We clear litter from beaches for coastal towns, and the small pieces that hand crews miss stay in the sand. We want a small self-driving wheeled rover that picks up litter and carries it in a basket.

1. Volume: 20 rovers a year.
2. Litter: anything from an 8 mm thick cigarette end to a 66 x 115 mm drinks can, up to 0.3 kg a lift. The sand stays on the beach, and no wheel runs over an item first.
3. Basket: 2 kg and at least 6 litres, emptied by hand without tools.
4. Ground: dry loose sand. At least 0.25 m/s on the level, slopes of 10 degrees with a full basket, turning on the spot, and at least 35 mm of ground clearance.
5. Energy: one hour of work per charge at a mean draw of 50 W. It must charge from our 12.6 V, 3 A lithium chargers.
6. Parked size: at most 650 mm long, 470 mm wide and 420 mm high. Mass without litter: at most 7.5 kg, so that one person can lift it.
7. Senses: it finds litter by day and at dusk, and notices obstacles ahead and at both front corners.
8. Environment: full sun, air up to 35 °C, salt air and blown sand. No rain or wading.
9. Snags: if the pick-up catches on something buried and the wheels push with all their grip, the lifting drive must survive.
10. Emergency stop: worked by a palm, up to 150 N. The wheels lose power at once, and a raised load must not drop.
11. Service: battery and fuses can be reached with hand tools, without taking off wheels or drives.

## Design

**What the sand and the load ask**

I budget 5.6 kg for the rover. With 2 kg in the basket and 0.3 kg in the pick-up it weighs 7.9 kg, or 78 N. For loose sand I assume a rolling resistance of 0.3 of the weight, 23 N. A slope of 10 degrees adds 78 x 0.17 = 13 N, so the wheels must push with about 37 N.

The worst load on the pick-up is a snag. The wheels can push with about 45 N before they slip.

**How to pick up, and how to turn**

| Choice | Taken | Alternative | Why it loses |
|---|---|---|---|
| Pick-up | sieve scoop on two arms, swung over the rover | sieve belt climbing to the basket | at 45 degrees, reaching a rim 280 mm high takes 280 mm of length; with the 355 mm basket that is 635 of 650 mm, before its rollers |
| Turning | four fixed, driven wheels | steered front wheels | at 30 degrees a tyre reaches 46 sin 30 + 30.5 cos 30 = 49 mm from its middle, 19 mm more than straight; clearing the arms makes the rover 2 x (182 + 19 + 49) = 500 mm wide |
| Wheel | 130 mm | 100 mm | the motor clamp reaches 22 mm below the axle, which leaves 50 - 22 = 28 mm of clearance |
| Arm drive | one servo a side | a single servo | 0.96 N m rated against about 1.76 N m needed |

The layout follows. The scoop works ahead of the front tyres, the electronics box stands in front, the basket sits behind it, and the battery hangs low between the rails.

**Wheels that push and scrub**

Each wheel has a 12 V gearmotor rated at 1 N m. Four give 4 x 1 / 0.065 = 62 N, so the 45 N of grip is the limit, against the 37 N needed. Free speed at 11.1 V is 55 rpm, or 0.37 m/s. On level sand each motor gives 0.38 N m of its 2.6 N m stall torque, which leaves about 0.32 m/s.

Turning on the spot is harder. With side friction at half the weight, the scrub takes 0.5 x 78 x 0.16 = 6.2 N m. With rolling resistance that is about 0.94 N m a wheel, close to the rating. It also asks the four wheels for 4 x 0.94 / 0.065 = 58 N, more than the 45 N of grip, so they spin first. Yet a slipping tyre shares one grip between both directions. Sliding at 20 degrees to their heading, the four still give 45 x (0.182 cos 20 - 0.16 sin 20) = 5.2 N m against the rolling resistance's 23 x 0.182 = 4.2 N m, so the rover turns slowly, unless the wheels dig in. The controller stops a side that draws over 2.2 A for a second, and two motors at rated torque draw 2 A.

The motor's can is squeezed between a printed saddle and a cap. A brass coupler takes the 6 mm shaft to the wheel's 12 mm hexagon.

**A scoop that drains and tips**

The scoop is 214 mm wide and 156 mm deep. Its slots are 5 mm wide, so an 8 mm item stays in. Three 1.8 mm ribs carry the sieve from cheek to cheek.

A flap stands at 45 degrees on the scoop's back. It comes level once the scoop has turned up 135 degrees from level, when its edge has just passed the basket's front rim. At the end it slopes down at 47 degrees into the basket.

Lifting needs 0.3 x 9.81 x 0.297 = 0.87 N m for the payload. With arms, scoop and flap I estimate 1.76 N m at full reach, against 2 x 0.96 = 1.92 N m. The margin is thin, so the sand is shaken out just above the beach before the lift.

**When the lip catches**

A level 45 N push at the lip, 207 mm below the pivot, makes 9.3 N m. Both servos stalled hold only 6 N m. Each lowered arm therefore lies on an aluminium angle screwed to the side rail. With up to 1.7 N m of weight added, each stop takes 11 / 2 / 0.059 = 93 N. Its leg, 12 mm wide and 3 mm thick, then sees 93 x 12 / 18 = 62 MPa, or 124 MPa if a snag at the lip's corner loads one stop alone. 6063-T6 bears that, with a proof stress of about 170 MPa. Off the stops the servos would meet that push alone, so the controller keeps the wheels still while the lip enters or leaves the sand.

The arms pass between box and tyre. The tyre's inner plane is 151.5 mm from the centreline and the arm's outer face starts at 154 mm. The arms lean inward by 3 degrees, which brings that face to 150.5 mm at the height of the tyre's top.

**Materials and processes at 20 a year**

Moulds for more than twenty plastic shapes make no sense at this volume. Printing leaves each shape free, but pieces that bend, such as arms, scoop and basket guides, must lie so that the bending runs along the layers. ASA stands up to sun and hot sand.

| Pieces | Material | Process |
|---|---|---|
| Side and end rails | aluminium 6063-T6 | sawn slotted profile |
| Crossmember, brackets, arm stops | aluminium 6063-T6 | sawn angle, drilled |
| Box, lid, under-tray, switch box, motor mounts, arms, scoop, flap, basket seats | ASA | filament printing |
| Decks, hood cover | ASA | laser-cut sheet |
| Couplers | brass C360 | turned from hexagon |
| Gaskets, battery pad, vent filters | foam | laser-cut |
| Drive and controller boards | FR4 | etched and soldered |

The slotted frame needs no welding jig, and what is screwed to its rails takes M5 nuts in the slots. The main bought parts are the gearmotors, servos, model truck wheels, basket, battery, computer, camera, rangers, regulators and switches.

**Power, leads and blown sand**

A three-cell pack suits the chargers and holds 11.1 x 5 = 55 Wh. Four motors at 1 A take 44 W and the computer with its fan 6.5 W.

The camera sits between two infrared lamps for dusk. Two ultrasonic rangers look ahead, one from the front panel and one from a hood on the lid, and two look 62 degrees outward from the slanted corners.

Six split glands close round leads that already have their plugs on. The harness runs from the under-tray beneath the crossmember and up through the deck. No cable runs along the arms. Lid, rear deck and switch panel close on 3 mm foam squeezed to 2 mm, and the box's vents have foam filters. A 30 mm fan blows down between the fins of the computer's heat sink.

The stop button cuts the wheels' relay. A capacitor holds the arms' relay for 2.5 s. From mid-swing, 93 degrees at 60 degrees a second takes 1.6 s, so the scoop is set down on sand or basket.

**Putting it together, and getting back in**

1. Slide the nuts into the rails, set the arm stops to a template, and join the frame.
2. Fit under-tray, switch box and motor mounts, then motors and wheels.
3. Strap in the battery; add front deck, boards and box walls; plug in the leads.
4. Screw the fourth ranger into the lid's hood, glue on the hood's cover and plug in the lead. Close lid and rear deck, then fit seats and basket.
5. Fit the arms in the dump position, then the scoop. Lower it onto the stops and teach that as the lower limit.

For the battery and fuses, lower the scoop, lift out the basket and undo the rear deck's ten M3 screws.

**Check against the brief**

| Need | Verdict |
|---|---|
| 20 a year | met: no moulds or press tools for the made pieces |
| Litter size; picked before the wheels | size met: 5 mm slots hold an 8 mm end, and a 66 x 115 mm can lies in a scoop 208 mm wide inside and 91 mm high. Wheels: met for litter in the scoop's path, where the lip is 193 mm ahead of the frame; missed beside it, because the tyres run outside the scoop's 214 mm; to cover them it must be 2 x (182 + 30.5) = 425 mm wide and narrow toward the basket, with stronger servos, and arms and stops must be checked for a snag at its corner, where one stop takes all the push |
| 0.3 kg a lift | to be tested: 1.76 of 1.92 N m with the item in the scoop's middle; at the lip, 1.76 + 0.3 x 9.81 x (0.362 - 0.297) = 1.95 N m is over the rating, so the stronger servos due with the wider scoop must cover this too |
| 2 kg, 6 litres, no tools | met, once the scoop is lowered to free the basket: the flap dips to 88 mm above the basket's floor, and over 7 litres fit below it; the 2 kg rest on four seats on the rails |
| 0.25 m/s, 10 degrees, turning | to be tested on sand: 0.32 m/s worked out; 45 N of grip against 37 N on the slope; turning only with slipping wheels, at 5.2 N m against 4.2 N m, and they may dig in; if they do, the axles must move closer together |
| 35 mm clearance | met: 43 mm under the motor caps |
| One hour at 50 W | 55 / 50 = 1.1 h from a full pack; to be tested once the charge diode is replaced, because the rover stops at 10 V, before the pack is empty; if the hour isn't reached, the pack must grow |
| 12.6 V chargers | three cells suit them; a full charge is missed, because the diode behind the charge socket takes part of the 12.6 V. A transistor circuit that blocks likewise, but with hardly any drop, must replace it, and the full charge is then to be tested |
| 650 x 470 x 420 mm | met: 571 x 425 x 376 mm |
| 7.5 kg | met by the 5.6 kg budget; about 6.5 kg if every print were solid |
| Litter by day and dusk | to be tested |
| Obstacles | to be tested, with a ranger for each corner and two ahead. While the scoop is down, the flap's edge, 135 mm up, stands in the lower one's beam, 19 degrees below its axis. The one on the lid is 272 mm up and 113 mm behind that edge, which lies atan((272 - 135) / 113) = 50 degrees below its axis. Its beam opens about 15 degrees to each side, so it sees a thing 100 mm high only from (272 - 100) / tan 15 = 640 mm on; nearer than that, only the camera does |
| Sun, 35 °C | to be tested: without a fan I estimate 77 °C at the processor, and 85 °C in still air, past the 80 °C where it starts to slow down, so a 30 mm fan blows over it |
| Salt air and blown sand | to be tested: the motors are unsealed, and first need dust covers with a seal at the shaft, which aren't in the model yet |
| Snag | gears relieved while the arms lie on the stops; a snag with the arms off them, and the servo bearings' side load, are to be tested; the controller keeps the wheels still while the lip enters or leaves the sand |
| Emergency stop | wheels met by their relay; the palm missed, because the button sits too low at the rear; the set-down within 2.5 s and the 150 N push are to be tested |
| Service | met: with the basket out, ten M3 screws free the deck over battery and fuses, and two more the battery's strap; wheels and drives stay on |

Some weak spots stay open. A scoop full of sand is more than the servos lift, so the controller must break off a lift that stalls. Friction alone holds each motor in its clamp, and the motor covers its mount's screws. The clamp's grip after the plastic has crept in the heat must be worked out against the 2.6 N m stall torque; if it is too little, a plate on the gearbox's M3 face holes must hold the motor. There are no wheel brakes, so on a slope only the drives' own resistance holds the rover, besides that of the loose sand, whose 23 N outweigh the slope's 13 N. Resetting an arm stop means taking off a front wheel. The stop button sits low at the rear, 89 mm above the ground. It must move up to about the height of the basket's rim and face upward, beside the basket's rear half and within the four wheels' footprint, so that a 150 N push can't tip the rover and the moving arms and scoop can't strike the hand. Still to be worked out are a post between basket and rear tyre that bears this push beside the rail, a sealed housing for the contacts, and the leads' way up to it.

The model that follows still lacks four changes, and its release waits for them all: the stop button's new place, the wider scoop with stronger servos, the charge diode's replacement and the motors' dust covers.

design.py (build123d, millimetres) builds the pieces and their assembly, and ends with product, the parts list, where each made piece names the folder of its shop programs. Its other words: bodies: what moves as one, the first standing still; joins: how the copies of a body hold; joints: a tree, each at 0 in the pose drawn; holds_by: the pair that keeps a setting, or hand, or load; stops: copies that meet at the end of a range; rolls: how it runs on the floor; cables: drawn only; order: each copy with the way it comes from, and how far; show: about six seconds of the product at work; along: threaded on before the wire is fixed; digs: goes into the ground; carries: the load of its use; yearly: how many are made in a year; spec: the ratings, loads, sizes and flows of such a product; drives: what moves each axis; tools: tool points with their payload. Part 1 of 3:

FILE: design.py
"""Beach litter collecting rover: four driven wheels, a sieve scoop on two servo arms, and a basket.

x points to the rover's left, y rearward from the frame's front face, z up from the ground.
"""
import math

from build123d import *


# Frame: light 30 x 30 profile with an 8 mm slot
PROFILE, PROFILE_R = 30, 2
SLOT_MOUTH, SLOT_LIP, SLOT_WIDE, SLOT_SHOULDER, SLOT_DEEP, SLOT_FLOOR = 8.2, 2, 16.5, 5.6, 9.9, 8
CORE_D, VOID_D, VOID_AT = 6.8, 4.6, 11.6
FRAME_W, FRAME_L, RAIL_Z = 270, 510, 110
RAIL_TOP, RAIL_MID = RAIL_Z + PROFILE, RAIL_Z + PROFILE / 2
SIDE_X, SLOT_X, INNER_X = FRAME_W / 2, (FRAME_W - PROFILE) / 2, FRAME_W / 2 - PROFILE
FRONT_SLOT_Y, REAR_SLOT_Y = PROFILE / 2, FRAME_L - PROFILE / 2
SIDE_RAIL_L, CROSS_L = FRAME_L - 2 * PROFILE, FRAME_W - 2 * PROFILE
CROSS_Y, CROSS_T = 190, 2  # an angle under the box's rear edge
ANGLE_LEG, ANGLE_T, ANGLE_W, ANGLE_HOLE = 30, 3, 20, 20  # corner brackets

# Holes for screws and heat-set inserts
M3, M5, M5_HEAD = 3.4, 5.5, 10.5
INSERT_D, INSERT_L, INSERT_HOLE = 4, 4, 6.5
SMALL_PILOT, PILOT, PILOT_DEEP = 1.35, 1.8, 6  # for 1.7 and 2.2 mm tapping screws
BIG_PILOT, BIG_PILOT_DEEP = 2.4, 9  # for 2.9 mm tapping screws
LEAD_IN = 0.4
PCB, BOARD_R = 1.6, 2

# Gasketed covers: the rim, and at each screw a lobe with a pip that sets the squeeze
GASKET_T, GASKET_SQUEEZE, GASKET_IN, SEAL_W, SEAL_T = 3, 1, 0.4, 5, 1
SCREW_IN, SEAL_LOBE, LOBE_DEEP, LOBE_RUN, PIP_D, PIP_H = 3.7, 7.2, 5, 12, 7, GASKET_T - GASKET_SQUEEZE

# Split cable glands, which close round leads that have their plugs on
M16_GLAND, M20_GLAND, GLAND_THREAD = (16, 20, 23, 10, 22, 5), (20, 25, 27, 14, 26, 6), 8  # thread, spanner, height, bore, the nut's spanner and height
HARNESS_D, SWITCH_LEAD_D, MOTOR_LEAD_D = 5, 2.4, 1.8
HARNESS_HOLES, SWITCH_HOLES, MOTOR_HOLES = (3, 3.4, 90), (6, 3.8, 0), (4, 2.4, 45)  # in their inserts: count, circle's radius, first angle

# Wheels
AXLE_Z, AXLE_YS, WHEEL_X = 65, (105, 425), 182
TYRE_R, TYRE_HALF, TYRE_WALL, TYRE_SIDE_R = 59.5, 30, 2, 46
LUGS, LUG_H, LUG_W, LUG_FLANK, LUG_CLOCK = 20, 3, 7.5, 0.7, 4
LUG_ROWS = ((0.01, 8, 3), (0.24, 2.5, 3), (0.47, -2.5, 3), (0.7, -6, 2.6), (0.9, -8, 0.6))  # share of the way to the sidewall, degrees round, height
STUDS, STUD_D, STUD_H = ((0.19, 4), (0.55, -4)), 5, 2.6
RIM_R, RIM_WALL, RIM_HALF, LIP_R, LIP_T = 30, 1.6, 29, 32.5, 2
BEAD_Z, BEAD_W = RIM_HALF - LIP_T, 3
SPOKES, SPOKE_W, DISH_T, LOBE_R = 6, 8, 7, 4.5
HUB_D, HUB_BORE, HUB_FLOOR, HUB_WEB, HUB_SOCKET, HUB_PLAY = 19, 4.5, 7, 4, 6, 0.25
FOAM_R, FOAM_BORE, FOAM_W = 56, 58, 30  # grips the rim's barrel
HEX, COUPLER_L, COUPLER_GAP = 12, 23, 7  # 12 mm model-car wheel hexagon
COUPLER_BORE, COUPLER_BORE_L, COUPLER_TAP, GRUB_D, GRUB_L, GRUB_ATS = 6, 15, 4, 3, 4, (5, 11)

# 37 mm gearmotor and its clamp; the gearbox reaches into the rim, so that the wheel's middle is 23 from its face
GEARBOX_D, GEARBOX_L, CAN_D, CAN_L, BAND_AT, BAND_L = 37, 26.5, 36, 50, 3, 7
SHAFT_OFF, SHAFT_D, SHAFT_FLAT, SHAFT_L, FLAT_L, BUSH_D, BUSH_L = 7, 5.97, 5.5, 21, 12, 12, 6
FACE_PCD, FACE_DEEP, TAG_AT, TAG_L = 31, 6, 12, 6
DROP = RAIL_Z - AXLE_Z
MOUNT_W, MOUNT_L, MOUNT_FLANGE, MOUNT_FOOT, MOUNT_BOSS = 22, 110, 4, 62, 44
MOUNT_IN, MOUNT_STEP, MOUNT_OUT, MOUNT_BLEND = -14, 14, 19, 3
GEARBOX_FACE = 39  # outward from the rail's middle
MOUNT_SCREW_Y, MOUNT_FLOOR, WELL_SIZE, WELL_R = 10, 5, (16, 33), 5  # the screws stand in a well above the motor
KEY_SIZE, KEY_Y, KEY_T, TONGUE_H, KEY_PLAY = (12, 10), 42, 1.4, 1.8, 0.2
POCKET_W, POCKET_LINE = 17, ((19, 11), (28, 11), (32, 23), (35, 28))  # in each wing, under the rail
CLAMP_GAP, CAP_T, CAP_EAR, CAP_SCREW_Y = 0.6, 4, 6, 26

# Decks and electronics box
DECK_T, DECK_L = 2, 205
COVER_HALF, COVER_Y = 126, (207, 406)
COVER_SCREW_X, COVER_SCREW_YS = 42, (230, 306, 382)
BOX_Z, BOX_TOP, WALL = RAIL_TOP + DECK_T, 255, 2.5
BOX_FRONT, FRONT_HALF, CHAMFER_Y, BOX_REAR, SEAM = 2, 104, 60, 200, 0.2
CHAMFER = math.atan2(SIDE_X - FRONT_HALF, CHAMFER_Y - BOX_FRONT)
LEDGE_W, LEDGE_T, LID_T, LID_PLAY = 6, 2, 3.1, 0.3
LID_POST, SHELF = (4, 4.5), 3.5  # a post's reach and half width, and the shelf round it
LID_Z = BOX_TOP - LID_T
LEDGE_Z = LID_Z - GASKET_T + GASKET_SQUEEZE
FIELD_X, FIELD_Y, FIELD_DEEP = (4, 116), (20, 184), 1.4
LID_FRONT_X, LID_REAR_X, LID_SIDE_Y, LID_SCREW_IN, REAR_WEB = 78, 105, 100, 11, 1.8
FOOT_T, FRONT_FOOT_X, SIDE_FOOT_YS = 3, 64, (66, 178)
TAB_X, TAB_Y, TAB_T, TAB_ZS = 93, 11, 3, (190, 234)
POST, POST_ZS = 10, (160, 232)
POST_X = SIDE_X - WALL - POST / 2
VENTS, VENT_Y, VENT_Z, VENT_PITCH, VENT_L, VENT_W, VENT_LEAN = 5, 158, 236, 6.3, 15, 2.2, 33
DIMPLE_AT, DIMPLE_D = (99, 180.5), 3
FILTER_SIZE, FILTER_T = (38, 15), 3  # keeps blown sand out of the vents
WINDOW_W, WINDOW_H, WINDOW_Z = 82, 30, 215
CUP_FLOOR, CUP_WALL, CUP_SINK, CUP_SCREW_X, CUP_EAR = 22, 2, 0.8, 48, 12
CAMERA_Y, LENS_Z, LAMP_X, LAMP_D, LAMP_L, LENS_D, LENS_L = 19, 217.5, 29, 20, 17, 15, 26
RIBBON_W, RIBBON_T, RIBBON_DROP = 16, 0.3, 17
RIBBON_Z, RIBBON_TAIL, RIBBON_SLIT = 219, 8, (17, 1.2)
CAMERA_HOLES = [(x, z) for x in (-10.5, 10.5) for z in (8, -4.5)]  # Raspberry Pi camera, 21 x 12.5
RANGER_Z, RANGER_SIZE, CAN_PITCH, SONAR_D, SONAR_L = 166, (45, 20), 26, 16, 12  # HC-SR04
RANGER_HOLES, SENSOR_HOLE, FRONT_PROUD, SIDE_PROUD = [(-20.5, 8.25), (20.5, -8.25)], 2, 0.5, 3.5
HEADER_OUT, HEADER_PIN, HEADER_PLUG, HEADER_PITCH = 3.8, 6, 14, 2.54  # the rangers' angled pins
HOOD_HALF, HOOD_Y, HOOD_L, HOOD_Z, HOOD_SLOT = 25.5, 27, 20, 272, (13, 6)  # on the lid, for the ranger that looks over the lowered flap
HOOD_TOP = HOOD_Z + 11 + WALL

# Standard servo with a 25-tooth spline; heights from its ears' underside
SERVO_L, SERVO_W, SERVO_EARS, SERVO_EAR_T, SERVO_OFF = 40, 20.2, 54.4, 2.4, 10
SERVO_DOWN, SERVO_UP, SERVO_COLLAR, SERVO_TOP, SPLINE_D, SPLINE_TEETH = 24.3, 12.2, 13.4, 17.4, 5.9, 25
SERVO_HOLES = [(x, y) for x in (-24.75, 24.75) for y in (-5, 5)]
EAR_RIB_L, EAR_RIB_W, EAR_RIB_H = 49, 1, 2.1  # a rib on each ear, between its holes; the length is over both
SERVO_X, SERVO_PLAY = 129.4, 0.3
EAR_ROOM, HEAD_ROOM = 0.5, 1.6  # in the wall, over the servo's ears and beyond that over their screws
RIB_SIDE_ROOM, RIB_TOP_ROOM = 0.4, 0.2  # in the wall's groove for the ears' ribs
PLATE_SIZE, PLATE_T = (66, 44), 6
PLATE_HOLES = [(x, y) for x in (-24, 24) for y in (-16.5, 16.5)]
HORN_REACH, HORN_W, HORN_T, HORN_HUB, HORN_SINK, NUT_H = 12, 9, 3, 6.2, 1, 2.4

# Arms and scoop, level: forward of the pivot and below it
PIVOT_Y, PIVOT_Z, RAISED, SWING = 106, 196, 182, 186  # at the end of the swing the lip runs 11 under the sand
ARM_X, ARM_T, ARM_W, ARM_SLOPE, ARM_HOLE = 149, 5, 50, 45, 8
ARM_LEAN = 3  # inward from the horn down to the scoop, so that the arms pass inboard of the front tyres
NUT_SEAT_D, NUT_SINK = 10, 0.8  # seats square to the horn's bolts, with room for a socket
ARM_STOP_FOOT, ARM_STOP_LEG, ARM_STOP_W, ARM_STOP_HOLE = 25, 15, 12, 15  # an angle on each side rail, inboard of the front tyre
BLOCK_R, BLOCK_RIM, DRAIN_X, DRAIN = 60, 10, 119, (13, 7)
BLOCK_WALL, BLOCK_FLOOR, BLOCK_BOSS, BLOCK_SEAT = 4, 2.4, 11, 8
SCOOP_HALF, SCOOP_BACK, SCOOP_LIP, SCOOP_TOP, SCOOP_FLOOR, SCOOP_T = 107, 157, 313, 91, 186, 3
SIEVE_T, CHEEK_FRONT, CHEEK_KNEE = 3.8, 205, 117
CHEEK_SCREWS = ((195, 101), (185, 116))
SLOTS, SLOT_PITCH, SIEVE_GAP = 19, 10.6, 5
BACK_ROWS, FLOOR_ROWS, COMB = ((145, 160), (164, 179)), ((165, 208), (213, 254), (260, 296)), 304
RIB_H = 1.8
FLAP_L, FLAP_T, FLAP_SLOPE, FLAP_STRIP, FLAP_SCREW = 59, 3, 45, 26, (83, 106)

# Basket and its seats
BASKET_L, BASKET_W, BASKET_H, BASKET_Y = 355, 290, 132, 384.5
BASKET_R, BASKET_TAPER, BASKET_FLARE, BASKET_WALL, BASKET_BAND = 23, 9, 6, 1, 10
WEAVE_ROWS, WEAVE_COLUMNS, WEAVE_STRIP, WEAVE_HIGH = 7, (14, 3, 18, 3), 6.5, 1.2
SEAT_SIZE, SEAT_T, SEAT_DEEP, FRONT_SEAT_Y = (18, 24), 7, 3, 236
SEAT_HEAD = (26, 7)
FENCE_H, FENCE_T, FENCE_W, FENCE_HEEL = 9, 5, 24, 6
FENCE_YS = [BASKET_Y + s * (BASKET_L / 2 - BASKET_TAPER - BASKET_FLARE + 2.5) for s in (-1, 1)]  # before and behind the basket's bottom band
GUIDE_Y, GUIDE_L, GUIDE_H = 446, 16, 13
BASKET_Z = RAIL_TOP + SEAT_T

# Under-tray
BELLY_Y, BELLY_Z, BELLY_R, BELLY_T = (210, 402), 72, 12, 2
BELLY_FLOOR = BELLY_Z + 1.7
BELLY_SCREW_YS, BELLY_PAD, BELLY_RIB_H, BELLY_RIB_T = (250, 362), 3, 13, 4
WASHER_BORE, WASHER_WEB, WASHER_D, WASHER_T, WASHER_LIP = 5.7, 7.2, 9, 1, 0.15  # bonded seal M5
BREATHER_AT, BREATHER_HOLE, BREATHER_D, BREATHER_T = (24, 116), 5, 13, 0.3
BATTERY_SIZE, BATTERY_Y, PAD_T, PAD_SQUEEZE, STRAP_SPAN, STRAP_W, STRAP_T = (145, 49, 26), 359, 8, 2.6, 62, 20, 5
BATTERY_Z = BELLY_FLOOR + PAD_T - PAD_SQUEEZE
STRAP_Z = BATTERY_Z + BATTERY_SIZE[2]
DRIVE_SIZE, DRIVE_AT, BOARD_EDGE, BOARD_HOLE = (160, 96), (0, 272, 82), 5, 3.2
DRIVE_SOCKETS = {"battery": (-56, 38), "charge": (-70, 20), "switch": (-10, 38), "stop": (47, 30), "logic": (-21, 19), "servo": (60, 41), "signal": (5, -14),
                 "motor 1": (22, -34), "motor 2": (48, -34), "motor 3": (-22, -34), "motor 4": (-48, -34)}
HARNESS_Z, LEAD_X, LEAD_Z, DECK_HOLE_Y = 92, 80, 102, 155  # the leads to the rear pass the battery's ends
MOTOR_DROP, MOTOR_LANE, MOTOR_RISE = 11, 8, 10  # a motor's leads: inboard of its tags, beside its axis and above their gland

# Switch box under the rear rail and the basket's overhang
CONSOLE_SIZE, CONSOLE_Y, CONSOLE_Z, CONSOLE_T = (108, 40), (446, 504), 89, 2
CONSOLE_SCREW_X, CONSOLE_PILOT_DEEP, CONSOLE_GLAND_Y = 19, 11, 464
FLANGE_T, FLANGE_SCREW_X, FLANGE_EDGE, FLANGE_TONGUE = 5, 66, 9, 60
PANEL_T, PANEL_SEAT, SNAP_SEAT, PANEL_LEAD_IN, SWITCH_PITCH = 7, 3, 2, 0.6, 35  # the panel is thinner under the nuts (the stop button clamps 1 to 3.5), and where the main switch snaps in
STOP_HOLE, SWITCH_HOLE, JACK_HOLE = (16.2, 21), (23, 27), (12.2, 19)  # each with its recess
JACK_D, JACK_IN, JACK_OUT, JACK_PIN, JACK_PITCH = 12, 9, 9, 4, 4

# Board tray in the box
TRAY_HALF, TRAY_Y, TRAY_T, TRAY_BOSS = 88, (33, 193), 2, 8
TRAY_SCREW_X, TRAY_BOLT = 22, (45, 39)
BOARD_Z = BOX_Z + TRAY_T + TRAY_BOSS
CONTROL_SIZE, CONTROL_AT = (76, 84), (46, 90, BOARD_Z)
CONTROL_SOCKETS = {"supply": (0, 35), "servo 1": (21, 35), "servo 2": (-21, 35), "ranger 1": (0, -35), "ranger 2": (19, -35), "ranger 3": (-19, -35), "ranger 4": (0, -24),
                   "drive": (-30, 0), "inertial": (-30, 20)}
NANO_AT, NANO_L = (12, 0), 44
PI_SIZE, PI_AT = (56, 85), (-54, 90, BOARD_Z)
PI_HOLES = [(x, y) for x in (-24.5, 24.5) for y in (-39, 19)]  # Raspberry Pi, 49 x 58
SINK_W, SINK_H, SINK_BASE, SINK_FINS, SINK_FIN_T, SINK_AT = 35, 25, 3, 7, 1.4, (-2.5, -18, 4)  # on the processor, clear of header and camera socket
FAN_SIZE = (30, 10)  # on the heat sink: side and height
REGULATOR_SIZE, REGULATOR_ATS = (50, 26), ((-56, 174, BOARD_Z), (56, 174, BOARD_Z))
REGULATOR_HOLES = [(-22, -10), (22, 10)]
IMU_SIZE, IMU_AT, IMU_HOLES = (16, 21), (-11, 110, BOARD_Z), [(-4.5, -7.5), (-4.5, 7.5)]

# Supply, and the most that a wheel motor and a servo draw
VOLTS, MOTOR_AMPS, SERVO_VOLTS, SERVO_AMPS = 11.1, 2.5, 7.4, 3.1

CUT, FOOT = Mode.SUBTRACT, (Align.CENTER, Align.CENTER, Align.MIN)
LEFT, RIGHT, REAR, FRONT, UP, DOWN = (1, 0, 0), (-1, 0, 0), (0, 1, 0), (0, -1, 0), (0, 0, 1), (0, 0, -1)
SIDES = (1, -1)


def place(at, way=UP, x=None):
    """A location at a point, with its z along way."""
    return Plane(origin=at, z_dir=way, x_dir=x or (REAR if abs(way[0]) > 0.99 else LEFT)).location


def block(x, y, z, mode=Mode.ADD):
    """A box between two x, two y and two z."""
    with Locations(tuple((a + b) / 2 for a, b in (x, y, z))):
        Box(*(abs(b - a) for a, b in (x, y, z)), mode=mode)


def peg(at, way, d, length, mode=Mode.ADD):
    with Locations(Plane(origin=at, z_dir=way)):
        Cylinder(d / 2, length, align=FOOT, mode=mode)


def bore(at, way, d, depth, lead_in=LEAD_IN):
    """A hole with a lead-in at its mouth."""
    peg(at, way, d, depth, CUT)
    with Locations(Plane(origin=at, z_dir=way)):
        Cone(d / 2 + lead_in, d / 2, lead_in, align=FOOT, mode=CUT)


def outline(points, plane=Plane.XY):
    return plane * Face(Wire.make_polygon([(*p, 0) for p in points]))


def mirrored(points):
    """A half outline and its image in x = 0."""
    return [*points, *[(-x, y) for x, y in reversed(points)]]


def corners(size, edge):
    return [(sx * (size[0] / 2 - edge), sy * (size[1] / 2 - edge)) for sx in SIDES for sy in SIDES]


def circle_of(count, radius, first):
    return [(radius * math.cos(a), radius * math.sin(a)) for a in (math.radians(first + 360 * k / count) for k in range(count))]


def sealing_rim(plan, screws, wall):
    """Inside a wall whose top is z = 0: the seat for a gasket that passes inboard of the cover's screws. plan: the wall's outline at an inset."""
    outside, inside, mouth, bounds = plan(0), plan(wall), plan(SEAL_W), plan(0).bounding_box()
    with BuildPart(mode=Mode.PRIVATE) as rim:
        extrude(outside, SEAL_T + SEAL_W - wall, dir=DOWN)
        extrude(mouth, SEAL_T, dir=DOWN, mode=CUT)
        loft([Pos(0, 0, -SEAL_T) * mouth, Pos(0, 0, wall - SEAL_W - SEAL_T) * inside], ruled=True, mode=CUT)
        for x, y in screws:
            peg((x, y, 0), DOWN, 2 * SEAL_LOBE, LOBE_DEEP)
            foot = [low if v - low < SEAL_W else high if high - v < SEAL_W else v for v, low, high in zip((x, y), bounds.min, bounds.max)]
            for at, r in ((x, y, -LOBE_DEEP), SEAL_LOBE), ((*foot, -LOBE_DEEP - LOBE_RUN), 0.5):  # each lobe runs out into its wall or corner
                with BuildSketch(Plane(at)):
                    Circle(r)
            loft()
        extrude(outside, LOBE_DEEP + LOBE_RUN, dir=DOWN, mode=Mode.INTERSECT)
        for x, y in screws:
            peg((x, y, 0), UP, PIP_D, PIP_H)
    return rim.part


def cover_gasket(plan, screws):
    """Soft closed-cell foam."""
    outside, mouth = plan(GASKET_IN), plan(SEAL_W)
    with BuildPart() as gasket:
        with BuildSketch():
            add(outside)
            add(mouth, mode=CUT)
            with Locations(*screws):
                Circle(SEAL_LOBE)
                Circle(PIP_D / 2 + GASKET_IN, mode=CUT)
            add(outside, mode=Mode.INTERSECT)
        extrude(amount=GASKET_T)
    return gasket.part


# Frame

def profile_section():
    half = PROFILE / 2
    slot = mirrored([(SLOT_MOUTH / 2, half + 1), (SLOT_MOUTH / 2, half - SLOT_LIP), (SLOT_WIDE / 2, half - SLOT_LIP),
                     (SLOT_WIDE / 2, half - SLOT_SHOULDER), (SLOT_FLOOR / 2, half - SLOT_DEEP)])
    with BuildSketch() as section:
        RectangleRounded(PROFILE, PROFILE, PROFILE_R)
        with PolarLocations(0, 4):
            Polygon(*slot[::-1], align=None, mode=CUT)
        Circle(CORE_D / 2, mode=CUT)
        with GridLocations(2 * VOID_AT, 2 * VOID_AT, 2, 2):
            Circle(VOID_D / 2, mode=CUT)
    return section.sketch


def rail(length):
    with BuildPart() as bar:
        extrude(profile_section(), length, dir=UP)
    return bar.part


def make_side_rail():
    return rail(SIDE_RAIL_L)


def make_end_rail():
    return rail(FRAME_W)


CROSS_HOLES = [hole for s in SIDES for hole in (((PROFILE / 2, 0, s * TRAY_SCREW_X), REAR), ((0, PROFILE / 2, s * (INNER_X - ANGLE_HOLE)), LEFT))]


def make_crossmember():
    """One leg lies under the deck, the other on the corner brackets."""
    with BuildPart() as angle:
        with BuildSketch():
            Polygon((0, 0), (PROFILE, 0), (PROFILE, CROSS_T), (CROSS_T, CROSS_T), (CROSS_T, PROFILE), (0, PROFILE), align=None)
        extrude(amount=CROSS_L / 2, both=True)
        for at, way in CROSS_HOLES:
            peg(at, way, M5, CROSS_T, CUT)
    return angle.part


def make_corner_bracket():
    with BuildPart() as angle:
        with BuildSketch():
            Polygon((0, 0), (ANGLE_LEG, 0), (ANGLE_LEG, ANGLE_T), (ANGLE_T, ANGLE_T), (ANGLE_T, ANGLE_LEG), (0, ANGLE_LEG), align=None)
        extrude(amount=ANGLE_W / 2, both=True)
        peg((ANGLE_HOLE, 0, 0), REAR, M5, ANGLE_T, CUT)
        peg((0, ANGLE_HOLE, 0), LEFT, M5, ANGLE_T, CUT)
    return angle.part


FRONT_FEET = [(s * FRONT_FOOT_X, FRONT_SLOT_Y) for s in SIDES]
SIDE_FEET = [(s * SLOT_X, y) for s in SIDES for y in SIDE_FOOT_YS]
TRAY_FEET = [(s * TRAY_SCREW_X, CROSS_Y) for s in SIDES]
TRAY_BOLTS = [(s * TRAY_BOLT[0], TRAY_BOLT[1]) for s in SIDES]
FRONT_SEATS, REAR_SEATS = ([(s * SLOT_X, y) for s in SIDES] for y in (FRONT_SEAT_Y, REAR_SLOT_Y))
GUIDES, REAR_FENCE = [(s * SLOT_X, GUIDE_Y) for s in SIDES], (0, REAR_SLOT_Y)
COVER_SCREWS = [*[(s * (INNER_X - SCREW_IN), y) for s in SIDES for y in COVER_SCREW_YS],
                *[(s * COVER_SCREW_X, y) for s in SIDES for y in (BELLY_Y[0] + SCREW_IN, BELLY_Y[1] - SCREW_IN)]]


def make_front_deck():
    with BuildPart() as deck:
        with BuildSketch():
            with Locations((0, DECK_L / 2)):
                RectangleRounded(FRAME_W, DECK_L, 1)
            with Locations(*FRONT_FEET, *SIDE_FEET, *TRAY_FEET):
                Circle(M5 / 2, mode=CUT)
            with Locations(*TRAY_BOLTS):
                Circle(M3 / 2, mode=CUT)
            with Locations((0, DECK_HOLE_Y)):
                Circle(M20_GLAND[0] / 2 + 0.1, mode=CUT)
        extrude(amount=DECK_T)
    return deck.part


def make_rear_deck():
    """Covers the under-tray; with the basket lifted off, it unscrews for the battery, the fuses and the drive board."""
    with BuildPart() as deck:
        with BuildSketch():
            with Locations((0, sum(COVER_Y) / 2)):
                RectangleRounded(2 * COVER_HALF, COVER_Y[1] - COVER_Y[0], 1)
            with Locations(*[(x, y + SEAT_SIZE[1] / 2 + 1) for x, y in FRONT_SEATS]):
                RectangleRounded(SEAT_HEAD[0] + 1, DECK_L, 3, align=(Align.CENTER, Align.MAX), mode=CUT)  # round the front seats
            with Locations(*COVER_SCREWS):
                Circle(M3 / 2, mode=CUT)
        extrude(amount=DECK_T)
    return deck.part


# Wheel drives: x outward from the rail's middle, the gearbox's axis at the origin

FACE_HOLES = circle_of(6, FACE_PCD / 2, 30)


def make_motor_mount():
    """The motor's can is clamped in the saddle and covers the screws; the gearbox bears up into the boss's outer end."""
    low, under, foot, end = CLAMP_GAP / 2, DROP - MOUNT_FLANGE, MOUNT_FOOT / 2, MOUNT_L / 2
    with BuildPart() as mount:
        with BuildSketch(Plane.XZ):
            Polygon((MOUNT_IN, low), (MOUNT_OUT, low), (MOUNT_OUT, DROP - 6), (MOUNT_OUT - 6, DROP), (MOUNT_IN, DROP), align=None)
        extrude(amount=MOUNT_BOSS / 2, both=True)
        fillet(mount.edges().filter_by(Axis.Z).group_by(Axis.X)[-1], MOUNT_BLEND)
        with BuildSketch(Plane.YZ):
            with BuildLine():
                Polyline((-end, under), (-end, DROP), (end, DROP), (end, under))
                Line((-foot, low), (foot, low))
                for s in SIDES:
                    TangentArc((s * foot, low), (s * end, under), tangent=(0, 1))
            make_face()
        extrude(amount=MOUNT_W / 2, both=True)
        block((0, MOUNT_STEP), (-end, end), (under, DROP))
        peg((GEARBOX_FACE, 0, 0), RIGHT, GEARBOX_D, GEARBOX_L + 0.5, CUT)
        peg((GEARBOX_FACE, 0, 0), RIGHT, CAN_D, GEARBOX_FACE - MOUNT_IN, CUT)
        with BuildSketch():
            RectangleRounded(*WELL_SIZE, WELL_R)
        extrude(amount=DROP - MOUNT_FLOOR, mode=CUT)
        for s in SIDES:
            peg((0, s * MOUNT_SCREW_Y, 0), UP, M5, DROP, CUT)
            bore((0, s * CAP_SCREW_Y, low), UP, INSERT_D, INSERT_HOLE + 1)
            pocket = [(POCKET_LINE[0][0], DROP), *POCKET_LINE, (POCKET_LINE[-1][0], DROP)]
            extrude(outline([(s * y, z) for y, z in pocket], Plane.YZ), POCKET_W / 2, both=True, mode=CUT)
            with Locations(place((0, s * KEY_Y, DROP), DOWN)):
                Box(*(side + KEY_PLAY for side in KEY_SIZE), KEY_T + 0.1, align=FOOT, mode=CUT)
    return mount.part


def make_mount_key():
    """One lies in each end of the mount's top; their tongues enter the rail's slot and set the wheel straight."""
    half, tongue = KEY_SIZE[0] / 2, (SLOT_MOUTH - KEY_PLAY) / 2
    with BuildPart() as key:
        with BuildSketch(Plane.XZ):
            Polygon(*mirrored([(half, 0), (half, KEY_T), (tongue, KEY_T), (tongue, KEY_T + TONGUE_H)]), align=None)
        extrude(amount=KEY_SIZE[1] / 2, both=True)
        chamfer(key.edges().group_by(Axis.Z)[-1], LEAD_IN)
    return key.part


def make_motor_cap():
    """Its screws draw the gap shut and squeeze the can, once the motor is turned so that its shaft lies ahead."""
    top = -CLAMP_GAP / 2
    with BuildPart() as cap:
        with BuildSketch(Plane.YZ):
            Circle(CAN_D / 2 + CAP_T)
            with Locations((0, top - CAP_EAR / 2)):
                Rectangle(MOUNT_FOOT, CAP_EAR)
            with Locations((0, top)):
                Rectangle(2 * MOUNT_FOOT, MOUNT_FOOT, align=(Align.CENTER, Align.MIN), mode=CUT)
            Circle(CAN_D / 2, mode=CUT)
        extrude(amount=MOUNT_W / 2, both=True)
        for s in SIDES:
            peg((0, s * CAP_SCREW_Y, top), DOWN, M3, CAP_EAR, CUT)
    return cap.part


def make_gearbox():
    with BuildPart() as box:
        peg((0, 0, 0), DOWN, GEARBOX_D, GEARBOX_L)
        chamfer(box.edges().filter_by(GeomType.CIRCLE), 0.5)
        peg((SHAFT_OFF, 0, 0), UP, BUSH_D, BUSH_L)
        peg((SHAFT_OFF, 0, BUSH_L), DOWN, SHAFT_D + 0.06, 2 * BUSH_L, CUT)
        for x, y in FACE_HOLES:
            peg((x, y, 0), DOWN, 3, FACE_DEEP, CUT)
    return box.part


def make_motor_can():
    end = -GEARBOX_L - CAN_L
    with BuildPart() as can:
        peg((0, 0, end), UP, CAN_D, CAN_L)
        fillet(can.edges().group_by(Axis.Z)[0], 1)
        peg((0, 0, end), DOWN, 13, 4)  # rear bearing
        peg((0, 0, end), DOWN, 3.2, 7)
        for s in SIDES:
            block((-1.4, 1.4), (s * TAG_AT - 0.25, s * TAG_AT + 0.25), (end, end - TAG_L))
    return can.part


def make_motor_ring():
    """The yellow-passivated flux ring round the can."""
    with BuildPart() as ring:
        with BuildSketch(Plane.XY.offset(BAND_AT - GEARBOX_L - CAN_L)):
            Circle(CAN_D / 2 + 0.6)
            Circle(CAN_D / 2, mode=CUT)
        extrude(amount=BAND_L)
    return ring.part


def make_motor_shaft():
    with BuildPart() as shaft:
        peg((0, 0, -BUSH_L + 0.1), UP, SHAFT_D, SHAFT_L + BUSH_L - 0.1)
        chamfer(shaft.edges().group_by(Axis.Z)[-1], LEAD_IN)
        block((SHAFT_FLAT - 3, SHAFT_D), (-SHAFT_D, SHAFT_D), (SHAFT_L - FLAT_L, SHAFT_L), CUT)
    return shaft.part


def make_coupler():
    """Two set screws stand in one flat of the hexagon and bear on the flat of the motor's shaft."""
    tip, out, tap = math.tan(math.radians(31)), HEX / 2 + 1.5, COUPLER_TAP / 2
    with BuildPart() as coupler:
        with BuildSketch():
            RegularPolygon(HEX / 2, 6, major_radius=False)
        extrude(amount=COUPLER_L)
        with BuildSketch(Plane.XZ):
            b = COUPLER_BORE / 2
            Polygon((b + LEAD_IN, 0), (out - 2, 0), (out, 2), (out, COUPLER_L - 2), (out - 2, COUPLER_L), (tap, COUPLER_L),
                    (tap, COUPLER_BORE_L + (b - tap) * tip), (b, COUPLER_BORE_L), (b, LEAD_IN), align=None)
        revolve(axis=Axis.Z, mode=Mode.INTERSECT)
        for z in GRUB_ATS:
            peg((0, 0, z), REAR, GRUB_D, HEX, CUT)
    return coupler.part


BARREL_R, HUB_END, HUB_FACE = RIM_R - RIM_WALL, HUB_FLOOR - HUB_SOCKET, HUB_FLOOR + HUB_WEB


def make_rim():
    """About the wheel's middle plane, z outward: six dished spokes, with a lobe between each two."""
    ridge, crest, hub = BEAD_Z - BEAD_W - 0.2, RIM_HALF - 1.5, HUB_D / 2
    with BuildPart() as rim:
        with BuildSketch(Plane.XY.offset(HUB_END)):
            with PolarLocations(RIM_R / 2, SPOKES):
                Rectangle(RIM_R, SPOKE_W)
            with PolarLocations(BARREL_R - 1, SPOKES, 180 / SPOKES):
                Circle(LOBE_R)
                Circle(LOBE_R - 1.8, mode=CUT)
        extrude(amount=RIM_HALF - HUB_END)
        with BuildSketch(Plane.XZ):
            Polygon((hub - 2, HUB_FACE - DISH_T), (hub, HUB_FACE - DISH_T), (BARREL_R + 1, RIM_HALF - DISH_T), (BARREL_R + 1, crest), (BARREL_R - 1, crest),
                    (hub - 0.5, HUB_FACE - 1), (hub - 2, HUB_FACE - 1), align=None)
        revolve(axis=Axis.Z, mode=Mode.INTERSECT)
        with BuildSketch(Plane.XZ):
            half = [(RIM_R, ridge - 2), (RIM_R + 1, ridge - 1), (RIM_R, ridge), (RIM_R, BEAD_Z), (LIP_R, BEAD_Z), (LIP_R, RIM_HALF - 0.5),
                    (LIP_R - 0.5, RIM_HALF), (BARREL_R + 1, RIM_HALF), (BARREL_R, RIM_HALF - 1)]
            Polygon(*half, *[(r, -z) for r, z in reversed(half)], align=None)
        revolve(axis=Axis.Z)
        peg((0, 0, HUB_END), UP, HUB_D, HUB_SOCKET + HUB_WEB)
        with BuildSketch(Plane.XY.offset(HUB_FLOOR)):
            RegularPolygon((HEX + HUB_PLAY) / 2, 6, major_radius=False, rotation=30)
        extrude(amount=-HUB_SOCKET, mode=CUT)
        with Locations((0, 0, HUB_END)):
            Cone(HEX / 2 + 1.2, HEX / 2, 1.2, align=FOOT, mode=CUT)
        peg((0, 0, HUB_FLOOR), UP, HUB_BORE, HUB_WEB, CUT)
    return rim.part


def tyre_section(grow, side, bead):
    """The section through the axis, grown at the tread and at the sidewalls; bead: its radius and half width at the rim."""
    crown, wall = TYRE_R + grow, TYRE_HALF + side
    with BuildSketch(Plane.XZ) as section:
        with BuildLine():
            for s in SIDES:
                Line((bead[0], s * bead[1]), (LIP_R + 0.5, s * bead[1]))
                TangentArc((TYRE_SIDE_R, s * wall), (LIP_R + 0.5, s * bead[1]), tangent=(-1, 0))
                TangentArc((TYRE_SIDE_R, s * wall), (crown - 1.3, s * (17 + side / 3)), tangent=(1, -0.08 * s))
            ThreePointArc((crown - 1.3, 17 + side / 3), (crown, 0), (crown - 1.3, -17 - side / 3))
            Line((bead[0], bead[1]), (bead[0], -bead[1]))
        make_face()
    return section.sketch


def tread_plane(s, share, ahead):
    """On the bare tread, a share of the way from crown to sidewall and some degrees round: x along the tread, y out of it."""
    upper = [edge for edge in tyre_section(0, 0, (RIM_R, BEAD_Z)).edges() if edge.center().X > TYRE_SIDE_R]
    profile = Wire(upper)
    t = (1 + s * share * (1 if (profile @ 1).Z > 0 else -1)) / 2
    way = profile % t
    return Rot(0, 0, ahead) * Plane(profile @ t, REAR, way * (-1 if way.Z > 0 else 1)).location


def tread_block(s):
    """One lug of the chevron, with sloping flanks and two studs."""
    with BuildPart() as lug:
        for share, ahead, high in LUG_ROWS:
            with BuildSketch(Plane(tread_plane(s, share, ahead))):
                Polygon(*mirrored([(LUG_W / 2 + LUG_FLANK * (high + 1), -1), (LUG_W / 2, high)]), align=None)
        loft()
        for share, ahead in STUDS:
            with Locations(tread_plane(s, share, ahead) * place((0, LUG_H - 1, 0), REAR)):
                Cone(STUD_D / 2 + 0.6, STUD_D / 2 - 1.2, STUD_H + 1, align=FOOT)
    return lug.part


def tyre_body():
    blocks = [block.rotate(Axis.Z, 360 * (k + half) / LUGS - LUG_CLOCK) for block, half in zip(map(tread_block, SIDES), (0, 0.5)) for k in range(LUGS)]
    with BuildPart() as body:
        revolve(tyre_section(0, 0, (RIM_R + 0.05, BEAD_Z)), Axis.Z)
        with BuildSketch(Plane.XZ):
            with Locations((TYRE_R, 0)):
                Rectangle(2 * (LUG_H - 1), 2.4)  # centre rib
            with Locations((TYRE_SIDE_R - 2, TYRE_HALF - 0.3), (TYRE_SIDE_R - 2, 0.3 - TYRE_HALF)):
                Rectangle(1.2, 1.6)  # sidewall rings
        revolve(axis=Axis.Z)
        add(blocks)
    return body.part


def tyre_room():
    with BuildPart() as room:
        revolve(tyre_section(-TYRE_WALL, -TYRE_WALL, (RIM_R - 1, BEAD_Z - BEAD_W)), Axis.Z)
    return room.part


def make_tyre():
    body, room = tyre_body(), tyre_room()
    with BuildPart() as tyre:
        add(body)
        add(room, mode=CUT)
    return tyre.part


def make_tyre_insert():
    with BuildPart() as foam:
        Cylinder(FOAM_R, FOAM_W)
        Cylinder(FOAM_BORE / 2, FOAM_W, mode=CUT)
    return foam.part


# Electronics box, in the rover's coordinates

def chamfer_x(y, inset=0):
    """x of the box's slanted corner at y, inset from its outer face."""
    return FRONT_HALF + (y - BOX_FRONT) * math.tan(CHAMFER) - inset / math.cos(CHAMFER)


def side_line(inset, front, rear):
    """The left wall in plan, inset from its outer face."""
    return [(chamfer_x(front, inset), front), (SIDE_X - inset, CHAMFER_Y + inset * math.tan(CHAMFER / 2)), (SIDE_X - inset, rear)]


def side_band(outer, inner, front, rear, z):
    return outline(side_line(outer, front, rear) + side_line(inner, front, rear)[::-1], Plane.XY.offset(z))


def box_plan(inset):
    """The box's inside, inset from its walls."""
    return mirrored(side_line(WALL + inset, BOX_FRONT + WALL + inset, BOX_REAR - inset))


def ranger_plane(s):
    """The front of a ranger's board: z looks outward, y up. s: 0 ahead, 1 left, -1 right, 2 ahead from the lid, with y down."""
    if s == 2:
        return Plane((0, HOOD_Y + SONAR_L - FRONT_PROUD, HOOD_Z), RIGHT, FRONT)
    if not s:
        return Plane((0, BOX_FRONT + SONAR_L - FRONT_PROUD, RANGER_Z), LEFT, FRONT)
    middle = Vector(s * (FRONT_HALF + SIDE_X) / 2, (BOX_FRONT + CHAMFER_Y) / 2, RANGER_Z)
    way = Vector(s * math.cos(CHAMFER), -math.sin(CHAMFER), 0)
    return Plane(middle - way * (SONAR_L - SIDE_PROUD), Vector(UP).cross(way), way)


def ranger_seat(plane, deep, down):
    """Two ribs for a ranger's board, and the holes for its cans."""
    for s in SIDES:
        extrude(outline([(s * 17, -down), (s * 23.5, -down), (s * 23.5, 11.5), (s * 17, 11.5)], plane), deep, dir=plane.z_dir)
        bore(plane.from_local_coords((s * CAN_PITCH / 2, 0, 0)), plane.z_dir, SONAR_D + 0.5, SONAR_L + 1)
    for x, y in RANGER_HOLES:
        peg(plane.from_local_coords((x, y, 0)), plane.z_dir, SMALL_PILOT, PILOT_DEEP, CUT)


LID_FRONT = [(k * LID_FRONT_X, BOX_FRONT + WALL + LID_SCREW_IN) for k in (-1, 0, 1)]
LID_REAR = [(k * LID_REAR_X, BOX_REAR - LID_SCREW_IN) for k in (-1, 0, 1)]
LID_SIDES = [(s * (SIDE_X - WALL - LID_SCREW_IN), LID_SIDE_Y) for s in SIDES]
LID_SCREWS = LID_FRONT + LID_REAR + LID_SIDES


def lid_post(at, inward, back=LID_SCREW_IN, gusset=0):
    """The lid is screwed down on it, which sets the gasket's squeeze; the gasket lies all round it on a shelf. back: from the screw to the wall."""
    (tip, half), plane, under = LID_POST, Plane((*at, 0), inward, Vector(inward).cross(Vector(UP))), LEDGE_Z - LEDGE_T
    section = [(-back, LID_Z - 9 - gusset), (tip, LID_Z - 9), (tip, LID_Z), (-3.4, LID_Z), (LEDGE_W - LID_SCREW_IN, LEDGE_Z), (-back, LEDGE_Z)]
    extrude(outline(section, plane), half, both=True)
    extrude(outline([(-back, under), (tip + SHELF, under), (tip + SHELF, LEDGE_Z), (-back, LEDGE_Z)], plane), half + SHELF, both=True)
    bore((*at, LID_Z), DOWN, INSERT_D, INSERT_HOLE)


def make_front_panel():
    back = BOX_FRONT + WALL
    with BuildPart() as panel:
        extrude(outline(mirrored([(FRONT_HALF, BOX_FRONT), (chamfer_x(back - 0.6), back - 0.6), (chamfer_x(back - 0.6), back)]), Plane.XY.offset(BOX_Z)), BOX_TOP - BOX_Z, dir=UP)
        block((-FRONT_FOOT_X - 12, FRONT_FOOT_X + 12), (back, FRONT_SLOT_Y + 9), (BOX_Z, BOX_Z + FOOT_T))
        for x, y in FRONT_FEET:
            peg((x, y, BOX_Z), UP, M5, FOOT_T, CUT)
        half = FRONT_HALF - 3 - SEAM
        block((-half, half), (back, back + LEDGE_W), (LEDGE_Z - LEDGE_T, LEDGE_Z))
        for at in LID_FRONT:
            lid_post(at, REAR)
        for x, y in FRONT_FEET:
            peg((x, y, LEDGE_Z), DOWN, M5_HEAD, LEDGE_T, CUT)  # the foot screws' way down
        ranger_seat(ranger_plane(0), SONAR_L - FRONT_PROUD - 1, 11.5)
        block((-WINDOW_W / 2, WINDOW_W / 2), (BOX_FRONT, back), (WINDOW_Z - WINDOW_H / 2, WINDOW_Z + WINDOW_H / 2), CUT)
        seat_w, seat_h = WINDOW_W / 2 + CUP_WALL + 0.3, WINDOW_H / 2 + CUP_WALL + 0.3
        block((-seat_w, seat_w), (back - CUP_SINK, back), (WINDOW_Z - seat_h, WINDOW_Z + seat_h), CUT)
        for s in SIDES:
            for x, y, z in (CUP_SCREW_X, CUP_FLOOR + CUP_WALL - CUP_EAR, WINDOW_Z), *[(TAB_X, TAB_Y, z) for z in TAB_ZS]:
                peg((s * x, back, z), REAR, 8.5, y - back)
                bore((s * x, y, z), FRONT, INSERT_D, INSERT_HOLE)
    return panel.part


def make_camera_cup():
    """Its floor is closed, so what falls in leaves by the window; the ribbon's slit is high in the back, behind the camera's board."""
    rim, back = BOX_FRONT + WALL - CUP_SINK, CUP_FLOOR + CUP_WALL
    w, low, high = WINDOW_W / 2, WINDOW_Z - WINDOW_H / 2, WINDOW_Z + WINDOW_H / 2
    with BuildPart() as cup:
        block((-w - CUP_WALL, w + CUP_WALL), (rim, back), (low - CUP_WALL, high + CUP_WALL))
        with BuildSketch(Plane.XZ.offset(-back)):
            with Locations((0, WINDOW_Z)):
                SlotCenterToCenter(2 * CUP_SCREW_X, 9)
                with GridLocations(2 * CUP_SCREW_X, 0, 2, 1):
                    Circle(M3 / 2, mode=CUT)
        extrude(amount=CUP_EAR)
        block((-w, w), (rim, CUP_FLOOR), (low, high), CUT)
        for x, z in CAMERA_HOLES:
            peg((x, CUP_FLOOR, LENS_Z + z), FRONT, 4.5, CUP_FLOOR - CAMERA_Y)
            peg((x, back, LENS_Z + z), FRONT, SMALL_PILOT, back - CAMERA_Y, CUT)
        with Locations(place((0, back, RIBBON_Z), FRONT)):
            Box(*RIBBON_SLIT, CUP_WALL, align=FOOT, mode=CUT)
    return cup.part


SERVO_Y = PIVOT_Y - SERVO_OFF


def make_left_wall():
    front, tab_rear, inner = BOX_FRONT + WALL + SEAM, TAB_Y + TAB_T, SIDE_X - WALL
    with BuildPart() as wall:
        extrude(side_band(0, WALL, front, BOX_REAR, BOX_Z), BOX_TOP - BOX_Z, dir=UP)
        tab = [(FRONT_HALF - 3, front), (chamfer_x(front, 1), front), (chamfer_x(tab_rear, 1), tab_rear), (TAB_X - 6, tab_rear), (TAB_X - 6, TAB_Y), (FRONT_HALF - 3, TAB_Y)]
        extrude(outline(tab, Plane.XY.offset(BOX_Z)), LEDGE_Z - BOX_Z, dir=UP)
        under = LEDGE_Z - LEDGE_T
        ledge = side_band(0.5, WALL + LEDGE_W, tab_rear, BOX_REAR, under)
        loft([side_band(0.5, WALL - 1, tab_rear, BOX_REAR, under - LEDGE_W - 1), ledge], ruled=True)
        extrude(ledge, LEDGE_T, dir=UP)
        lid_post(LID_SIDES[0], RIGHT, gusset=LID_SCREW_IN + 4)
        block((inner - POST, inner), (BOX_REAR - POST, BOX_REAR), (BOX_Z, LEDGE_Z))
        block((SLOT_X - 9, inner), (CHAMFER_Y - 4, BOX_REAR - POST), (BOX_Z, BOX_Z + FOOT_T))
        for y in SIDE_FOOT_YS:
            peg((SLOT_X, y, BOX_Z), UP, M5, FOOT_T, CUT)
        for z in TAB_ZS:
            peg((TAB_X, TAB_Y, z), REAR, M3, TAB_T, CUT)
        for z in POST_ZS:
            bore((POST_X, BOX_REAR, z), FRONT, INSERT_D, INSERT_HOLE)
        ranger_seat(ranger_plane(1), SONAR_L - SIDE_PROUD - 1, RANGER_Z - BOX_Z)

        low, high, ears = PIVOT_Z - PLATE_SIZE[1] / 2, PIVOT_Z + PLATE_SIZE[1] / 2, SERVO_X + SERVO_EAR_T + EAR_ROOM
        pad = [(SERVO_X, low), (inner, low - inner + SERVO_X), (inner, high), (SERVO_X, high)]
        extrude(outline(pad, Plane.XZ.offset(-SERVO_Y)), PLATE_SIZE[0] / 2, both=True)
        tall = (PIVOT_Z - SERVO_W / 2 - SERVO_PLAY, PIVOT_Z + SERVO_W / 2 + SERVO_PLAY)
        block((SERVO_X, SIDE_X), (SERVO_Y - SERVO_L / 2 - SERVO_PLAY, SERVO_Y + SERVO_L / 2 + SERVO_PLAY), tall, CUT)
        block((SERVO_X, ears), (SERVO_Y - SERVO_EARS / 2 - 1, SERVO_Y + SERVO_EARS / 2 + 1), tall, CUT)
        for y, z in SERVO_HOLES:
            peg((ears, SERVO_Y + y, PIVOT_Z + z), LEFT, 6.4, HEAD_ROOM, CUT)
        with Locations(place((SERVO_X + SERVO_EAR_T, SERVO_Y, PIVOT_Z), LEFT)):
            Box(EAR_RIB_L + 2 * RIB_SIDE_ROOM, EAR_RIB_W + 2 * RIB_SIDE_ROOM, EAR_RIB_H + RIB_TOP_ROOM, align=FOOT, mode=CUT)
        for y, z in PLATE_HOLES:
            bore((SERVO_X, SERVO_Y + y, PIVOT_Z + z), LEFT, INSERT_D, INSERT_L + 0.6)
        peg((SIDE_X, *DIMPLE_AT), RIGHT, DIMPLE_D, DIMPLE_D, CUT)

        with BuildSketch(Plane.YZ.offset(SIDE_X)):
            with Locations(*[(VENT_Y + k * VENT_PITCH, VENT_Z) for k in range(VENTS)]):
                SlotOverall(VENT_L, VENT_W, rotation=90 - VENT_LEAN)
        extrude(amount=-WALL, mode=CUT)
    return wall.part


def make_right_wall():
    left = make_left_wall()
    with BuildPart() as wall:
        mirror(left, Plane.YZ)
    return wall.part


def make_rear_panel():
    web = DECK_L - REAR_WEB
    with BuildPart() as panel:
        block((-SIDE_X, SIDE_X), (BOX_REAR, DECK_L), (BOX_Z, BOX_TOP))
        block((12 - SIDE_X, SIDE_X - 12), (BOX_REAR, web), (BOX_Z + 6, LID_Z - 9), CUT)
        half = SIDE_X - WALL - POST - SEAM
        block((-half, half), (web, BOX_REAR - LEDGE_W), (LEDGE_Z - LEDGE_T, LEDGE_Z))
        for at in LID_REAR:
            lid_post(at, FRONT, web - at[1])
        for s in SIDES:
            for z in POST_ZS:
                peg((s * POST_X, BOX_REAR, z), REAR, M3, DECK_L - BOX_REAR, CUT)
    return panel.part


def make_lid():
    (x0, x1), (y0, y1) = FIELD_X, FIELD_Y
    field = [(x0, y0), *side_line(SIDE_X - x1, y0, y1), (x0, y1)]
    with BuildPart() as lid:
        extrude(outline(box_plan(LID_PLAY)), LID_T, dir=UP)
        chamfer(lid.edges().group_by(Axis.Z)[0], LEAD_IN)
        for s in SIDES:
            extrude(outline([(s * x, y) for x, y in field], Plane.XY.offset(LID_T)), FIELD_DEEP, dir=DOWN, mode=CUT)
        seat, back, top = ranger_plane(2), HOOD_Y + HOOD_L, HOOD_TOP - LID_Z  # the hood is open to the rear, where its cover stands
        block((-HOOD_HALF, HOOD_HALF), (HOOD_Y, back + DECK_T), (1, LID_T))
        block((-HOOD_HALF, HOOD_HALF), (HOOD_Y, back), (1, top))
        block((WALL - HOOD_HALF, HOOD_HALF - WALL), (HOOD_Y + WALL, back), (LID_T, top - WALL), CUT)
        ranger_seat(Plane(seat.origin - Vector(0, 0, LID_Z), seat.x_dir, seat.z_dir), SONAR_L - FRONT_PROUD - 1, 11.5)
        with Locations((0, seat.origin.Y + PCB + HEADER_OUT, 0)):
            Box(*HOOD_SLOT, LID_T, align=FOOT, mode=CUT)  # the plug's way to the pins
        with Locations(*[(x, y, LID_T) for x, y in LID_SCREWS]):
            CounterSinkHole(M3 / 2, 3.4, counter_sink_angle=90)
    return lid.part


def make_hood_cover():
    with BuildPart() as cover:
        with BuildSketch():
            Rectangle(2 * HOOD_HALF, HOOD_TOP - BOX_TOP - SEAM)
        extrude(amount=DECK_T)
    return cover.part

def make_vent_filter():
    with BuildPart() as pad:
        with BuildSketch():
            RectangleRounded(*FILTER_SIZE, 1)
        extrude(amount=FILTER_T)
    return pad.part


def make_lid_gasket():
    """Soft closed-cell foam, with an eye round each screw's post."""
    (tip, half), root = LID_POST, LEDGE_W - LID_PLAY - LID_SCREW_IN
    posts = [*[(at, REAR) for at in LID_FRONT], *[(at, FRONT) for at in LID_REAR], *zip(LID_SIDES, (RIGHT, LEFT))]
    with BuildPart() as gasket:
        extrude(outline(box_plan(LID_PLAY)), GASKET_T, dir=UP)
        extrude(outline(box_plan(LEDGE_W - LID_PLAY)), GASKET_T, dir=UP, mode=CUT)
        with Locations(*[place((*at, 0), UP, inward) for at, inward in posts]):
            for grow, mode in (SHELF, Mode.ADD), (LID_PLAY, CUT):
                block((root, tip + grow), (-half - grow, half + grow), (0, GASKET_T), mode)
    return gasket.part


# Arm drives: z along the servo's shaft, from the ears' underside

def spline_section(grow=0):
    return [((SPLINE_D / 2 - 0.3 * (k % 2) + grow) * math.cos(math.pi * k / SPLINE_TEETH), (SPLINE_D / 2 - 0.3 * (k % 2) + grow) * math.sin(math.pi * k / SPLINE_TEETH))
            for k in range(2 * SPLINE_TEETH)]


def make_servo_case():
    """About the case's middle; the shaft stands toward +x."""
    with BuildPart() as case:
        with BuildSketch(Plane.XY.offset(-SERVO_DOWN)):
            RectangleRounded(SERVO_L, SERVO_W, 1.5)
        extrude(amount=SERVO_DOWN + SERVO_UP)
        chamfer(case.edges().group_by(Axis.Z)[-1], 1.2)
        with BuildSketch():
            RectangleRounded(SERVO_EARS, 19, 2)
            with Locations(*SERVO_HOLES):
                Circle(2.1, mode=CUT)
        extrude(amount=SERVO_EAR_T)
        with Locations((0, 0, SERVO_EAR_T)):
            Box(EAR_RIB_L, EAR_RIB_W, EAR_RIB_H, align=FOOT)
        with BuildSketch(Plane.XY.offset(-2), Plane.XY.offset(4.5 - SERVO_DOWN)):  # gaskets between cover, case and base
            Rectangle(SERVO_L + 1, SERVO_W + 1)
            RectangleRounded(SERVO_L - 0.6, SERVO_W - 0.6, 1.2, mode=CUT)
        extrude(amount=0.5, mode=CUT)
        peg((SERVO_OFF, 0, SERVO_UP), UP, 13, SERVO_COLLAR - SERVO_UP)
        peg((SERVO_OFF, 0, SERVO_COLLAR), DOWN, SPLINE_D + 0.1, 6, CUT)
    return case.part


def make_servo_output():
    with BuildPart() as output:
        peg((0, 0, SERVO_COLLAR - 5.9), UP, SPLINE_D + 0.04, 5.9)
        extrude(outline(spline_section(), Plane.XY.offset(SERVO_COLLAR)), SERVO_TOP - SERVO_COLLAR)
        peg((0, 0, SERVO_TOP), DOWN, 3, 6.5, CUT)
    return output.part


HORN_FACE = ARM_X + HORN_SINK - SERVO_X


def make_servo_horn():
    with BuildPart() as horn:
        with BuildSketch(Plane.XY.offset(HORN_FACE)):
            SlotCenterToCenter(2 * HORN_REACH, HORN_W)
            with GridLocations(2 * HORN_REACH, 0, 2, 1):
                Circle(1.5, mode=CUT)
        extrude(amount=-HORN_T)
        peg((0, 0, HORN_FACE), DOWN, HORN_W - 0.4, HORN_HUB)
        extrude(outline(spline_section(0.02), Plane.XY.offset(SERVO_TOP)), HORN_HUB, dir=DOWN, mode=CUT)
        peg((0, 0, HORN_FACE), DOWN, 3.2, HORN_HUB, CUT)
    return horn.part


def make_servo_plate():
    """Open to one side: the servo slides in under its ears, and its lead never has to pass the plate."""
    with BuildPart() as plate:
        with BuildSketch() as fork:
            RectangleRounded(*PLATE_SIZE, 4)
            with Locations((0, -SERVO_W / 2 - SERVO_PLAY)):
                Rectangle(SERVO_L + 2 * SERVO_PLAY, PLATE_SIZE[1], align=(Align.CENTER, Align.MIN), mode=CUT)
            chamfer(fork.vertices().group_by(Axis.Y)[-1].sort_by(Axis.X)[1:3], 1)
            with Locations(*PLATE_HOLES):
                Circle(M3 / 2, mode=CUT)
        extrude(amount=-PLATE_T)
        for x, y in SERVO_HOLES:
            bore((x, y, 0), DOWN, INSERT_D, PLATE_T)
    return plate.part


# Arms and scoop: about the pivot, with the scoop level

def reach(points, x=0):
    """An outline in the plane x, from points forward of and below the pivot."""
    return outline([(-forward, -below) for forward, below in points], Plane.YZ.offset(x))


HORN_BOLTS = [(s * HORN_REACH * math.cos(math.radians(ARM_SLOPE)), s * HORN_REACH * math.sin(math.radians(ARM_SLOPE))) for s in SIDES]
ARM_FACE = Plane((ARM_X + ARM_T, 0, 0), REAR, Vector(LEFT).rotate(Axis.Y, ARM_LEAN))  # the left arm's outer face


def block_plan(inset, below):
    """The block that spaces the arm from the scoop."""
    inboard = min(inset, BLOCK_WALL)  # its mouth has no rim on the scoop's side, so that the support comes out
    outer = ARM_X + ARM_T - below * math.tan(math.radians(ARM_LEAN))
    with BuildSketch(Plane.XY.offset(-below), mode=Mode.PRIVATE) as plan:
        with Locations((SCOOP_HALF, BLOCK_R - CHEEK_FRONT)):
            Circle(BLOCK_R - inset)
        with Locations((SCOOP_HALF + inboard, -SCOOP_BACK - inset)):
            Rectangle(outer - SCOOP_HALF - inboard - inset, BLOCK_R, align=(Align.MIN, Align.MAX), mode=Mode.INTERSECT)
    return plan.sketch


def make_left_arm():
    """A flat plate that leans inward; the seats of horn, nuts and scoop are square to the pivot."""
    slope, bottom = math.radians(ARM_SLOPE), SCOOP_TOP + ARM_W
    edge_f, edge_d = ARM_W / 2 * math.sin(slope), ARM_W / 2 * math.cos(slope)
    crook, elbow = edge_f + (SCOOP_TOP + edge_d) / math.tan(slope), (bottom - edge_d) / math.tan(slope) - edge_f
    with BuildPart() as arm:
        extrude(reach([(edge_f, -edge_d), (crook, SCOOP_TOP), (SCOOP_BACK, SCOOP_TOP), (SCOOP_BACK, bottom), (elbow, bottom), (-edge_f, edge_d)], ARM_X), ARM_W / 2, both=True)
        peg((ARM_X - ARM_W / 2, 0, 0), LEFT, ARM_W, ARM_W)
        split(bisect_by=ARM_FACE.offset(-ARM_T), keep=Keep.TOP)
        extrude(block_plan(0, SCOOP_TOP), ARM_W, dir=DOWN)
        split(bisect_by=ARM_FACE, keep=Keep.BOTTOM)
        extrude(block_plan(BLOCK_RIM, SCOOP_TOP), BLOCK_FLOOR, dir=DOWN, mode=CUT)
        extrude(block_plan(BLOCK_WALL, bottom - BLOCK_FLOOR), ARM_W - 2 * BLOCK_FLOOR, dir=UP, mode=CUT)
        block((DRAIN_X, DRAIN_X + DRAIN[0]), (-SCOOP_BACK, -SCOOP_BACK - BLOCK_WALL), (-FLAP_SCREW[1] + 1, -FLAP_SCREW[1] + 1 - DRAIN[1]), CUT)
        for forward, below in CHEEK_SCREWS:
            peg((SCOOP_HALF, -forward, -below), LEFT, BLOCK_BOSS, BLOCK_SEAT)
            bore((SCOOP_HALF, -forward, -below), LEFT, INSERT_D, BLOCK_SEAT)
        with BuildSketch(Plane.YZ.offset(ARM_X + HORN_SINK)):
            SlotCenterToCenter(2 * HORN_REACH, HORN_W + 0.4, rotation=ARM_SLOPE)
        extrude(amount=-ARM_T, mode=CUT)
        peg((ARM_X + HORN_SINK, 0, 0), LEFT, ARM_HOLE, ARM_T, CUT)
        for y, z in HORN_BOLTS:
            peg((ARM_X, y, z), LEFT, M3, ARM_T, CUT)
            peg((ARM_X + ARM_T - NUT_SINK, y, z), LEFT, NUT_SEAT_D, ARM_T, CUT)
        add(arm.part, rotation=(0, -ARM_LEAN, 0), mode=Mode.REPLACE)  # the outer face square to x, to lie on the printer's bed
    return arm.part


def make_right_arm():
    left = make_left_arm()
    with BuildPart() as arm:
        mirror(left, Plane.YZ)
    return arm.part
